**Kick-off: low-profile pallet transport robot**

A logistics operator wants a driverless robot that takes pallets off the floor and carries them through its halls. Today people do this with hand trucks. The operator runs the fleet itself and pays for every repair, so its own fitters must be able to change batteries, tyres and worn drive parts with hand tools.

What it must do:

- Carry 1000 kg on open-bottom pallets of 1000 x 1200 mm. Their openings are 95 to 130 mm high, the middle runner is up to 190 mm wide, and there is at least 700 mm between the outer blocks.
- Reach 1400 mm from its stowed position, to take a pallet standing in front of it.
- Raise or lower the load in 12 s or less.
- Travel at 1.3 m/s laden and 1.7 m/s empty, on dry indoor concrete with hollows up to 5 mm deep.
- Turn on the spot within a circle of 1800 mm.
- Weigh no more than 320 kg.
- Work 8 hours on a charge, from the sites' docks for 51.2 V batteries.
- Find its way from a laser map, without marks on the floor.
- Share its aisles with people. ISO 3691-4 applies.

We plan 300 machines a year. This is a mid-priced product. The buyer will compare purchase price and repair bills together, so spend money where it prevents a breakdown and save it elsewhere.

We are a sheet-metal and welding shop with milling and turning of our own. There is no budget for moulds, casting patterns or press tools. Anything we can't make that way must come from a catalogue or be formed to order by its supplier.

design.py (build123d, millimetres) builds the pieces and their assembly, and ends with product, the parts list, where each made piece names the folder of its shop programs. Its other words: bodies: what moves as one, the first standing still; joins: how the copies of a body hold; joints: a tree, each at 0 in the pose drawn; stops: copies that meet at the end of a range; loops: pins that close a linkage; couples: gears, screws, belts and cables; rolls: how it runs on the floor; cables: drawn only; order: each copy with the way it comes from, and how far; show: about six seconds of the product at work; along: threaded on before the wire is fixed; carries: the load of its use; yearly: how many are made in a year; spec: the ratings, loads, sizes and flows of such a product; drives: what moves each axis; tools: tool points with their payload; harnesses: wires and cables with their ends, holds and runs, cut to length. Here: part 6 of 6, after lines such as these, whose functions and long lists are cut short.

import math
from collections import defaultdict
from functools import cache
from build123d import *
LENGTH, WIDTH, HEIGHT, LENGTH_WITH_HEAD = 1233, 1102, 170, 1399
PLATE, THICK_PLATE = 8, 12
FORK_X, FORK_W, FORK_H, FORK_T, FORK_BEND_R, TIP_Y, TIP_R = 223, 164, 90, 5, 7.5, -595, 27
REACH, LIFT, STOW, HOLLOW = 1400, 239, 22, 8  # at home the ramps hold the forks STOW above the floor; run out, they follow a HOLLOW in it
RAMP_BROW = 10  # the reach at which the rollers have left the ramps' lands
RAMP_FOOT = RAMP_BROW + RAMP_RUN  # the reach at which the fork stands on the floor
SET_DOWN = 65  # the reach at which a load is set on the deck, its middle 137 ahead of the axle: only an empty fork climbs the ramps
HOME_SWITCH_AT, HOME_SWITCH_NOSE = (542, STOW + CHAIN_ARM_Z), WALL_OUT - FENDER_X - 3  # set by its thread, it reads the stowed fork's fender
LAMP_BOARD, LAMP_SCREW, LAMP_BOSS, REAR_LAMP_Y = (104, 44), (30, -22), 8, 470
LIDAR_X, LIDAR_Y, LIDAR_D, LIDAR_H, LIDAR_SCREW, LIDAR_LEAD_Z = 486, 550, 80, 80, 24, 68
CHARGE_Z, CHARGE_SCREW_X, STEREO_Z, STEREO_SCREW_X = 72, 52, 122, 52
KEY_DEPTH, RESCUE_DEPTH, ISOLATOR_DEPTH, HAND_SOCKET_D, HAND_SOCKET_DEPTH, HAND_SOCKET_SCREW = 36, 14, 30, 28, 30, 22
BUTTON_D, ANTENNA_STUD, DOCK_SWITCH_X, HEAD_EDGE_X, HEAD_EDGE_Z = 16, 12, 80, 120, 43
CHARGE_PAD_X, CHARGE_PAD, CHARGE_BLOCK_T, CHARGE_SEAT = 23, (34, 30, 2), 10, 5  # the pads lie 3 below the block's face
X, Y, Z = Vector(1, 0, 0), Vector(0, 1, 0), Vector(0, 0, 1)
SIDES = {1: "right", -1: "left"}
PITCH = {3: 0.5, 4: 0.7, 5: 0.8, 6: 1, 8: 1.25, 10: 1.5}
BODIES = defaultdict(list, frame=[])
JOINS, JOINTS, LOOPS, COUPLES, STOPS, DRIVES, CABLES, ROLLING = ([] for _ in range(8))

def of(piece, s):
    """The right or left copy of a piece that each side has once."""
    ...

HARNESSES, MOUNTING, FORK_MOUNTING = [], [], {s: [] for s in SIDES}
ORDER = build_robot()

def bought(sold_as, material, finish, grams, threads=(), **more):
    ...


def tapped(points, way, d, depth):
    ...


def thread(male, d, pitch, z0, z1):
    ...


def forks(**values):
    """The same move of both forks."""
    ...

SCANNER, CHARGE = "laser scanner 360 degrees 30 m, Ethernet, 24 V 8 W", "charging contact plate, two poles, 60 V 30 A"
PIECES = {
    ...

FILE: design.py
    "Prong drive": bought("two-axis servo drive 48 V, 2 x 30 A, 60 A peak, CAN, two-channel safe stop 1 and safe speed, brake outputs, 24 V input that releases the wheel's brake", "aluminium", "black paint", 650),
    "Reach drive": bought("two-axis servo drive 48 V, 2 x 10 A, 25 A peak, CAN, two-channel safe torque off, brake outputs", "aluminium", "black paint", 300),
    "Safety controller": bought("safety controller PL e, 24 V 4 W, CAN, pulse-tested two-channel inputs, three 8k2 edge inputs, instant and delayed safe outputs", "PC", "#e0c010 plastic", 320),
    "Converter": bought("DC-DC converter 48 V to 24 V 8 A, with fuse", "aluminium", "aluminium", 280),
    "Contactor": bought("DC contactor 80 V 100 A with mirror contact, coil 24 V with suppressor", "PA6-GF30", "black plastic", 300),
    "Charge relay": bought("DC relay 80 V 40 A, normally open, coil 24 V", "PA6-GF30", "black plastic", 80),
    "Pre-charge relay": bought("pre-charge relay 80 V 10 A with 22 ohm resistor, coil 24 V with suppressor", "PA6-GF30", "black plastic", 70),
    "Fuse block": bought("fuse block 58 V with minus bus, slow fuses 2 x 30 A, 20 A and 5 A", "PA6-GF30", "black plastic", 200),
    "Computer": bought("fanless navigation computer 24 V 20 W with Wi-Fi, CAN and three powered USB ports", "aluminium", "dark grey paint", 700),
    "Corner laser": bought("safety laser scanner PL d, 270 degrees, two OSSD outputs, 24 V 4 W", "PC", "black plastic", 500,
                           tapped([(s * LIDAR_SCREW, 0, 0) for s in SIDES], Z, 4, 10)),
    "Scanner base": bought(SCANNER, "aluminium", "black paint", 280),
    "Scanner window": bought(SCANNER, "PC", "#4a1230 plastic", 160),
    "Floor camera": bought("floor code camera with ring light and inertial unit, USB 5 V 3 W", "aluminium", "black paint", 180),
    "Stereo camera": bought("stereo camera, USB 5 V 2 W", "aluminium", "black paint", 90, tapped([(s * STEREO_SCREW_X, 0, 0) for s in SIDES], -Z, 4, 8)),
    "Load sensor": bought("photoelectric load sensor 24 V", "PBT", "black plastic", 30),
    "Tip sensor": bought("photoelectric sensor 24 V, range 100 mm", "PBT", "black plastic", 15),
    "Lift switch": bought("inductive block sensor 24 V", "PBT", "#e0a010 plastic", 12),
    "Home switch": bought("inductive sensor M8x1 with lock nut, range 4 mm, 24 V", "stainless steel", "bright steel", 16, thread(True, 8, 1, 0, HOME_SWITCH_NOSE)),
    "Dock switch": bought("magnetic reed switch M8x1 with lock nut, range 25 mm, 24 V 0.5 A", "stainless steel", "bright steel", 12, thread(True, 8, 1, 0, PLATE)),
    "Stop button": bought("emergency stop head 22 mm, 40 mm mushroom, twist release", "PA6", "#c0281e plastic", 35, thread(True, 22, 1.5, 0, -20)),
    "Stop contacts": bought("contact block 2 NC with fixing ring, 24 V 3 A", "PA6", "black plastic", 30, thread(False, 22, 1.5, -3, -20)),
    "Push button": bought("panel push button 16 mm, 24 V 2 A", "stainless steel", "bright steel", 18, thread(True, BUTTON_D, 1, 0, -14)),
    "Key switch": bought("panel key switch 16 mm, 1 NO and 1 NC, 24 V 2 A", "stainless steel", "bright steel", 30, thread(True, BUTTON_D, 1, 0, -14)),
    "Rescue socket": bought("panel socket M12 with leads and screw cap, 24 V 4 A", "brass", "bright steel", 20, thread(True, ANTENNA_STUD, 1, 0, -RESCUE_DEPTH)),
    "Isolator knob": bought("lockable push-pull knob with Bowden cable 5 x 820, bush M12x1", "steel", "#c0281e paint", 30, thread(True, ANTENNA_STUD, 1, 0, -14)),
    "Hand charge socket": bought("touch-proof charging socket with cap, two poles, 60 V 30 A", "PA6", "black plastic", 50),
    "Aerial": bought("dual-band Wi-Fi puck aerial, stud M12x1", "ABS", "black plastic", 30, thread(True, ANTENNA_STUD, 1, 0, -10)),
    "Speaker": bought("speaker 45 mm, 8 ohm 2 W", "steel", "black paint", 35),
    "Charge block": bought(CHARGE, "PA6", "black plastic", 60, tapped([(s * CHARGE_PAD_X, 0, 0) for s in SIDES], Z, 10, CHARGE_SEAT)),
    "Charge pad": bought(CHARGE, "copper", "copper", 30, thread(True, 10, PITCH[10], CHARGE_SEAT, -12)),
    "Display": bought("5-inch touch display, USB 5 V 2 W", "glass", "#10161c plastic", 140),
    "Weld stud": bought("tapped weld stud ISO 13918 6 x 8, M3", "steel", "zinc steel", 1.5, thread(False, 3, 0.5, 0, LAMP_BOSS - 2)),
    "Grommet": bought("rubber grommet for a 14 hole in 8 plate", "rubber NBR", "black rubber", 1, flexible=True),
    "Wall grommet": bought("rubber grommet for a 14 hole in 5 plate", "rubber NBR", "black rubber", 1, flexible=True),
    **{name: bought(f"self-adhesive edge guard strip {width} x 1, cut to {length}", "PA6", "black plastic", grams) for name, width, length, grams in (
        ("Head guard", 12, 337, 4.6), ("Trunk guard", 12, 111, 1.5), ("Cross guard", 8, 139, 1.3), ("Rib guard", 8, 170, 1.6))},
    "Edge clip": bought("spring steel edge clip for 5 mm plate, cable eye 6", "spring steel", "zinc steel", 1, flexible=True),
    "Tie mount": bought("self-adhesive cable tie mount 16 x 16", "PA6", "black plastic", 0.6),
    "Floor light": bought("blue LED strip 24 V 3 W, sealed, self-adhesive", "PC", "#bfe4ff plastic", 25),
}

product = {
    "name": "Low-profile pallet transport robot",
    "yearly": 300,
    "pieces": PIECES,
    "bodies": BODIES,
    # Pressed bushes and bearing rings are drawn at their seats' sizes; their makers give them the oversize
    "joins": JOINS,
    "joints": JOINTS,
    "stops": STOPS,
    "loops": LOOPS,
    "couples": COUPLES,
    # 51.2 V, 46 A (50 A fuse): battery - contactor - fuse block - prong drives (23 A, 30 A fuses) and reach drive (18 A, 20 A fuse).
    # The controller holds the drives' sum to 46 A: full speed, lift and reach never come together.
    # 51.2 V, 20 A (30 A fuse): charge pads - charge relay - BMS. The relay's coil lies behind the dock switch, so the pads are dead off the dock.
    # The hand charge socket passes the relay by: a charger plugged in there wakes the BMS of a flat or switched-off battery.
    # 51.2 V, 4 A (7.5 A fuse): battery - converter, and pre-charge relay, which fills the drives through 22 ohm before the contactor closes.
    # 24 V, 8 A: converter - control board - a fuse each for computer, mapping laser, safety controller, middle prong and both trunks.  3.3 V: made on each board.
    # Wheel and lift motor, brake and encoder: the prong drive of that side, by the wheel loom and the fork loom.
    # Reach motors, brakes and encoders: the reach drive, by the reach looms.
    # Lamps, tip sensor, lift switch and home switch: the prong board, by the nose, corner and fork looms and the trunk.
    # BMS, load sensor and charge relay: the control board, by the core loom. The isolator knob switches the battery off at its main switch, through a Bowden cable.
    # Mapping laser (Ethernet), cameras and display (USB) and aerials: the computer.
    # Both contacts of each stop button, both outputs of each corner laser, the three safety edges and the reset button: the safety controller,
    # by the trunks and the reset loom. Every trip is a stop of category 1: it takes the torque off the reach drive, and drops both SS1 lines of the prong drives,
    # which brake the wheels on their ramp. That feeds up to 40 A back; charging ends at 90% to leave room for it. After 1.8 s they take the torque off, the holding
    # brakes fall in at rest, and the controller opens the contactor, whose mirror contact it reads. Only a loss of power stops the wheels on the brakes, at 1 m/s2 laden.
    # 24 V, 0.9 A (2 A fuse): converter or rescue socket - control board - key switch - trunks - both wheel brakes, so that a tripped or dead robot can be pushed.
    # The key's second contact holds the safety controller tripped meanwhile.
    "harnesses": HARNESSES,
    "cables": CABLES,
    "drives": DRIVES,
    "rolls": {"along": -Y, "wheels": ROLLING},
    "tools": [{"on": of("Fork top", s), "at": (s * FORK_X, 0, FORK_H + STOW), "payload_kg": 500} for s in SIDES],
    "carries": [{"on": ["Right deck-1", "Middle deck-1", "Left deck-1"], "newtons": 9810}],
    # Every screw in a tapped hole is set with medium threadlocker.
    "order": ORDER,
    "show": [
        {"light": True, "seconds": 0.3},
        {"move": forks(reach=RAMP_BROW), "seconds": 0.1, "steady": True},
        {"move": forks(reach=RAMP_FOOT, float=-STOW), "seconds": 0.2, "steady": True},
        {"move": forks(reach=REACH), "seconds": 1.3},
        {"move": forks(lift=LIFT), "seconds": 1.2},
        {"move": {**forks(reach=SET_DOWN), "roll": REACH - SET_DOWN}, "seconds": 1.4},
        {"move": forks(lift=0), "seconds": 1},
        {"move": forks(reach=RAMP_FOOT), "seconds": 0.2, "steady": True},
        {"move": forks(reach=RAMP_BROW, float=0), "seconds": 0.2, "steady": True},
        {"move": forks(reach=0), "seconds": 0.1, "steady": True},
        {"move": {"roll": 0}, "seconds": 1.1},
    ],
    "spec": {"size": [LENGTH_WITH_HEAD, WIDTH, None], "grams": 320000, "volts": 51.2, "run_hours": 8},
}
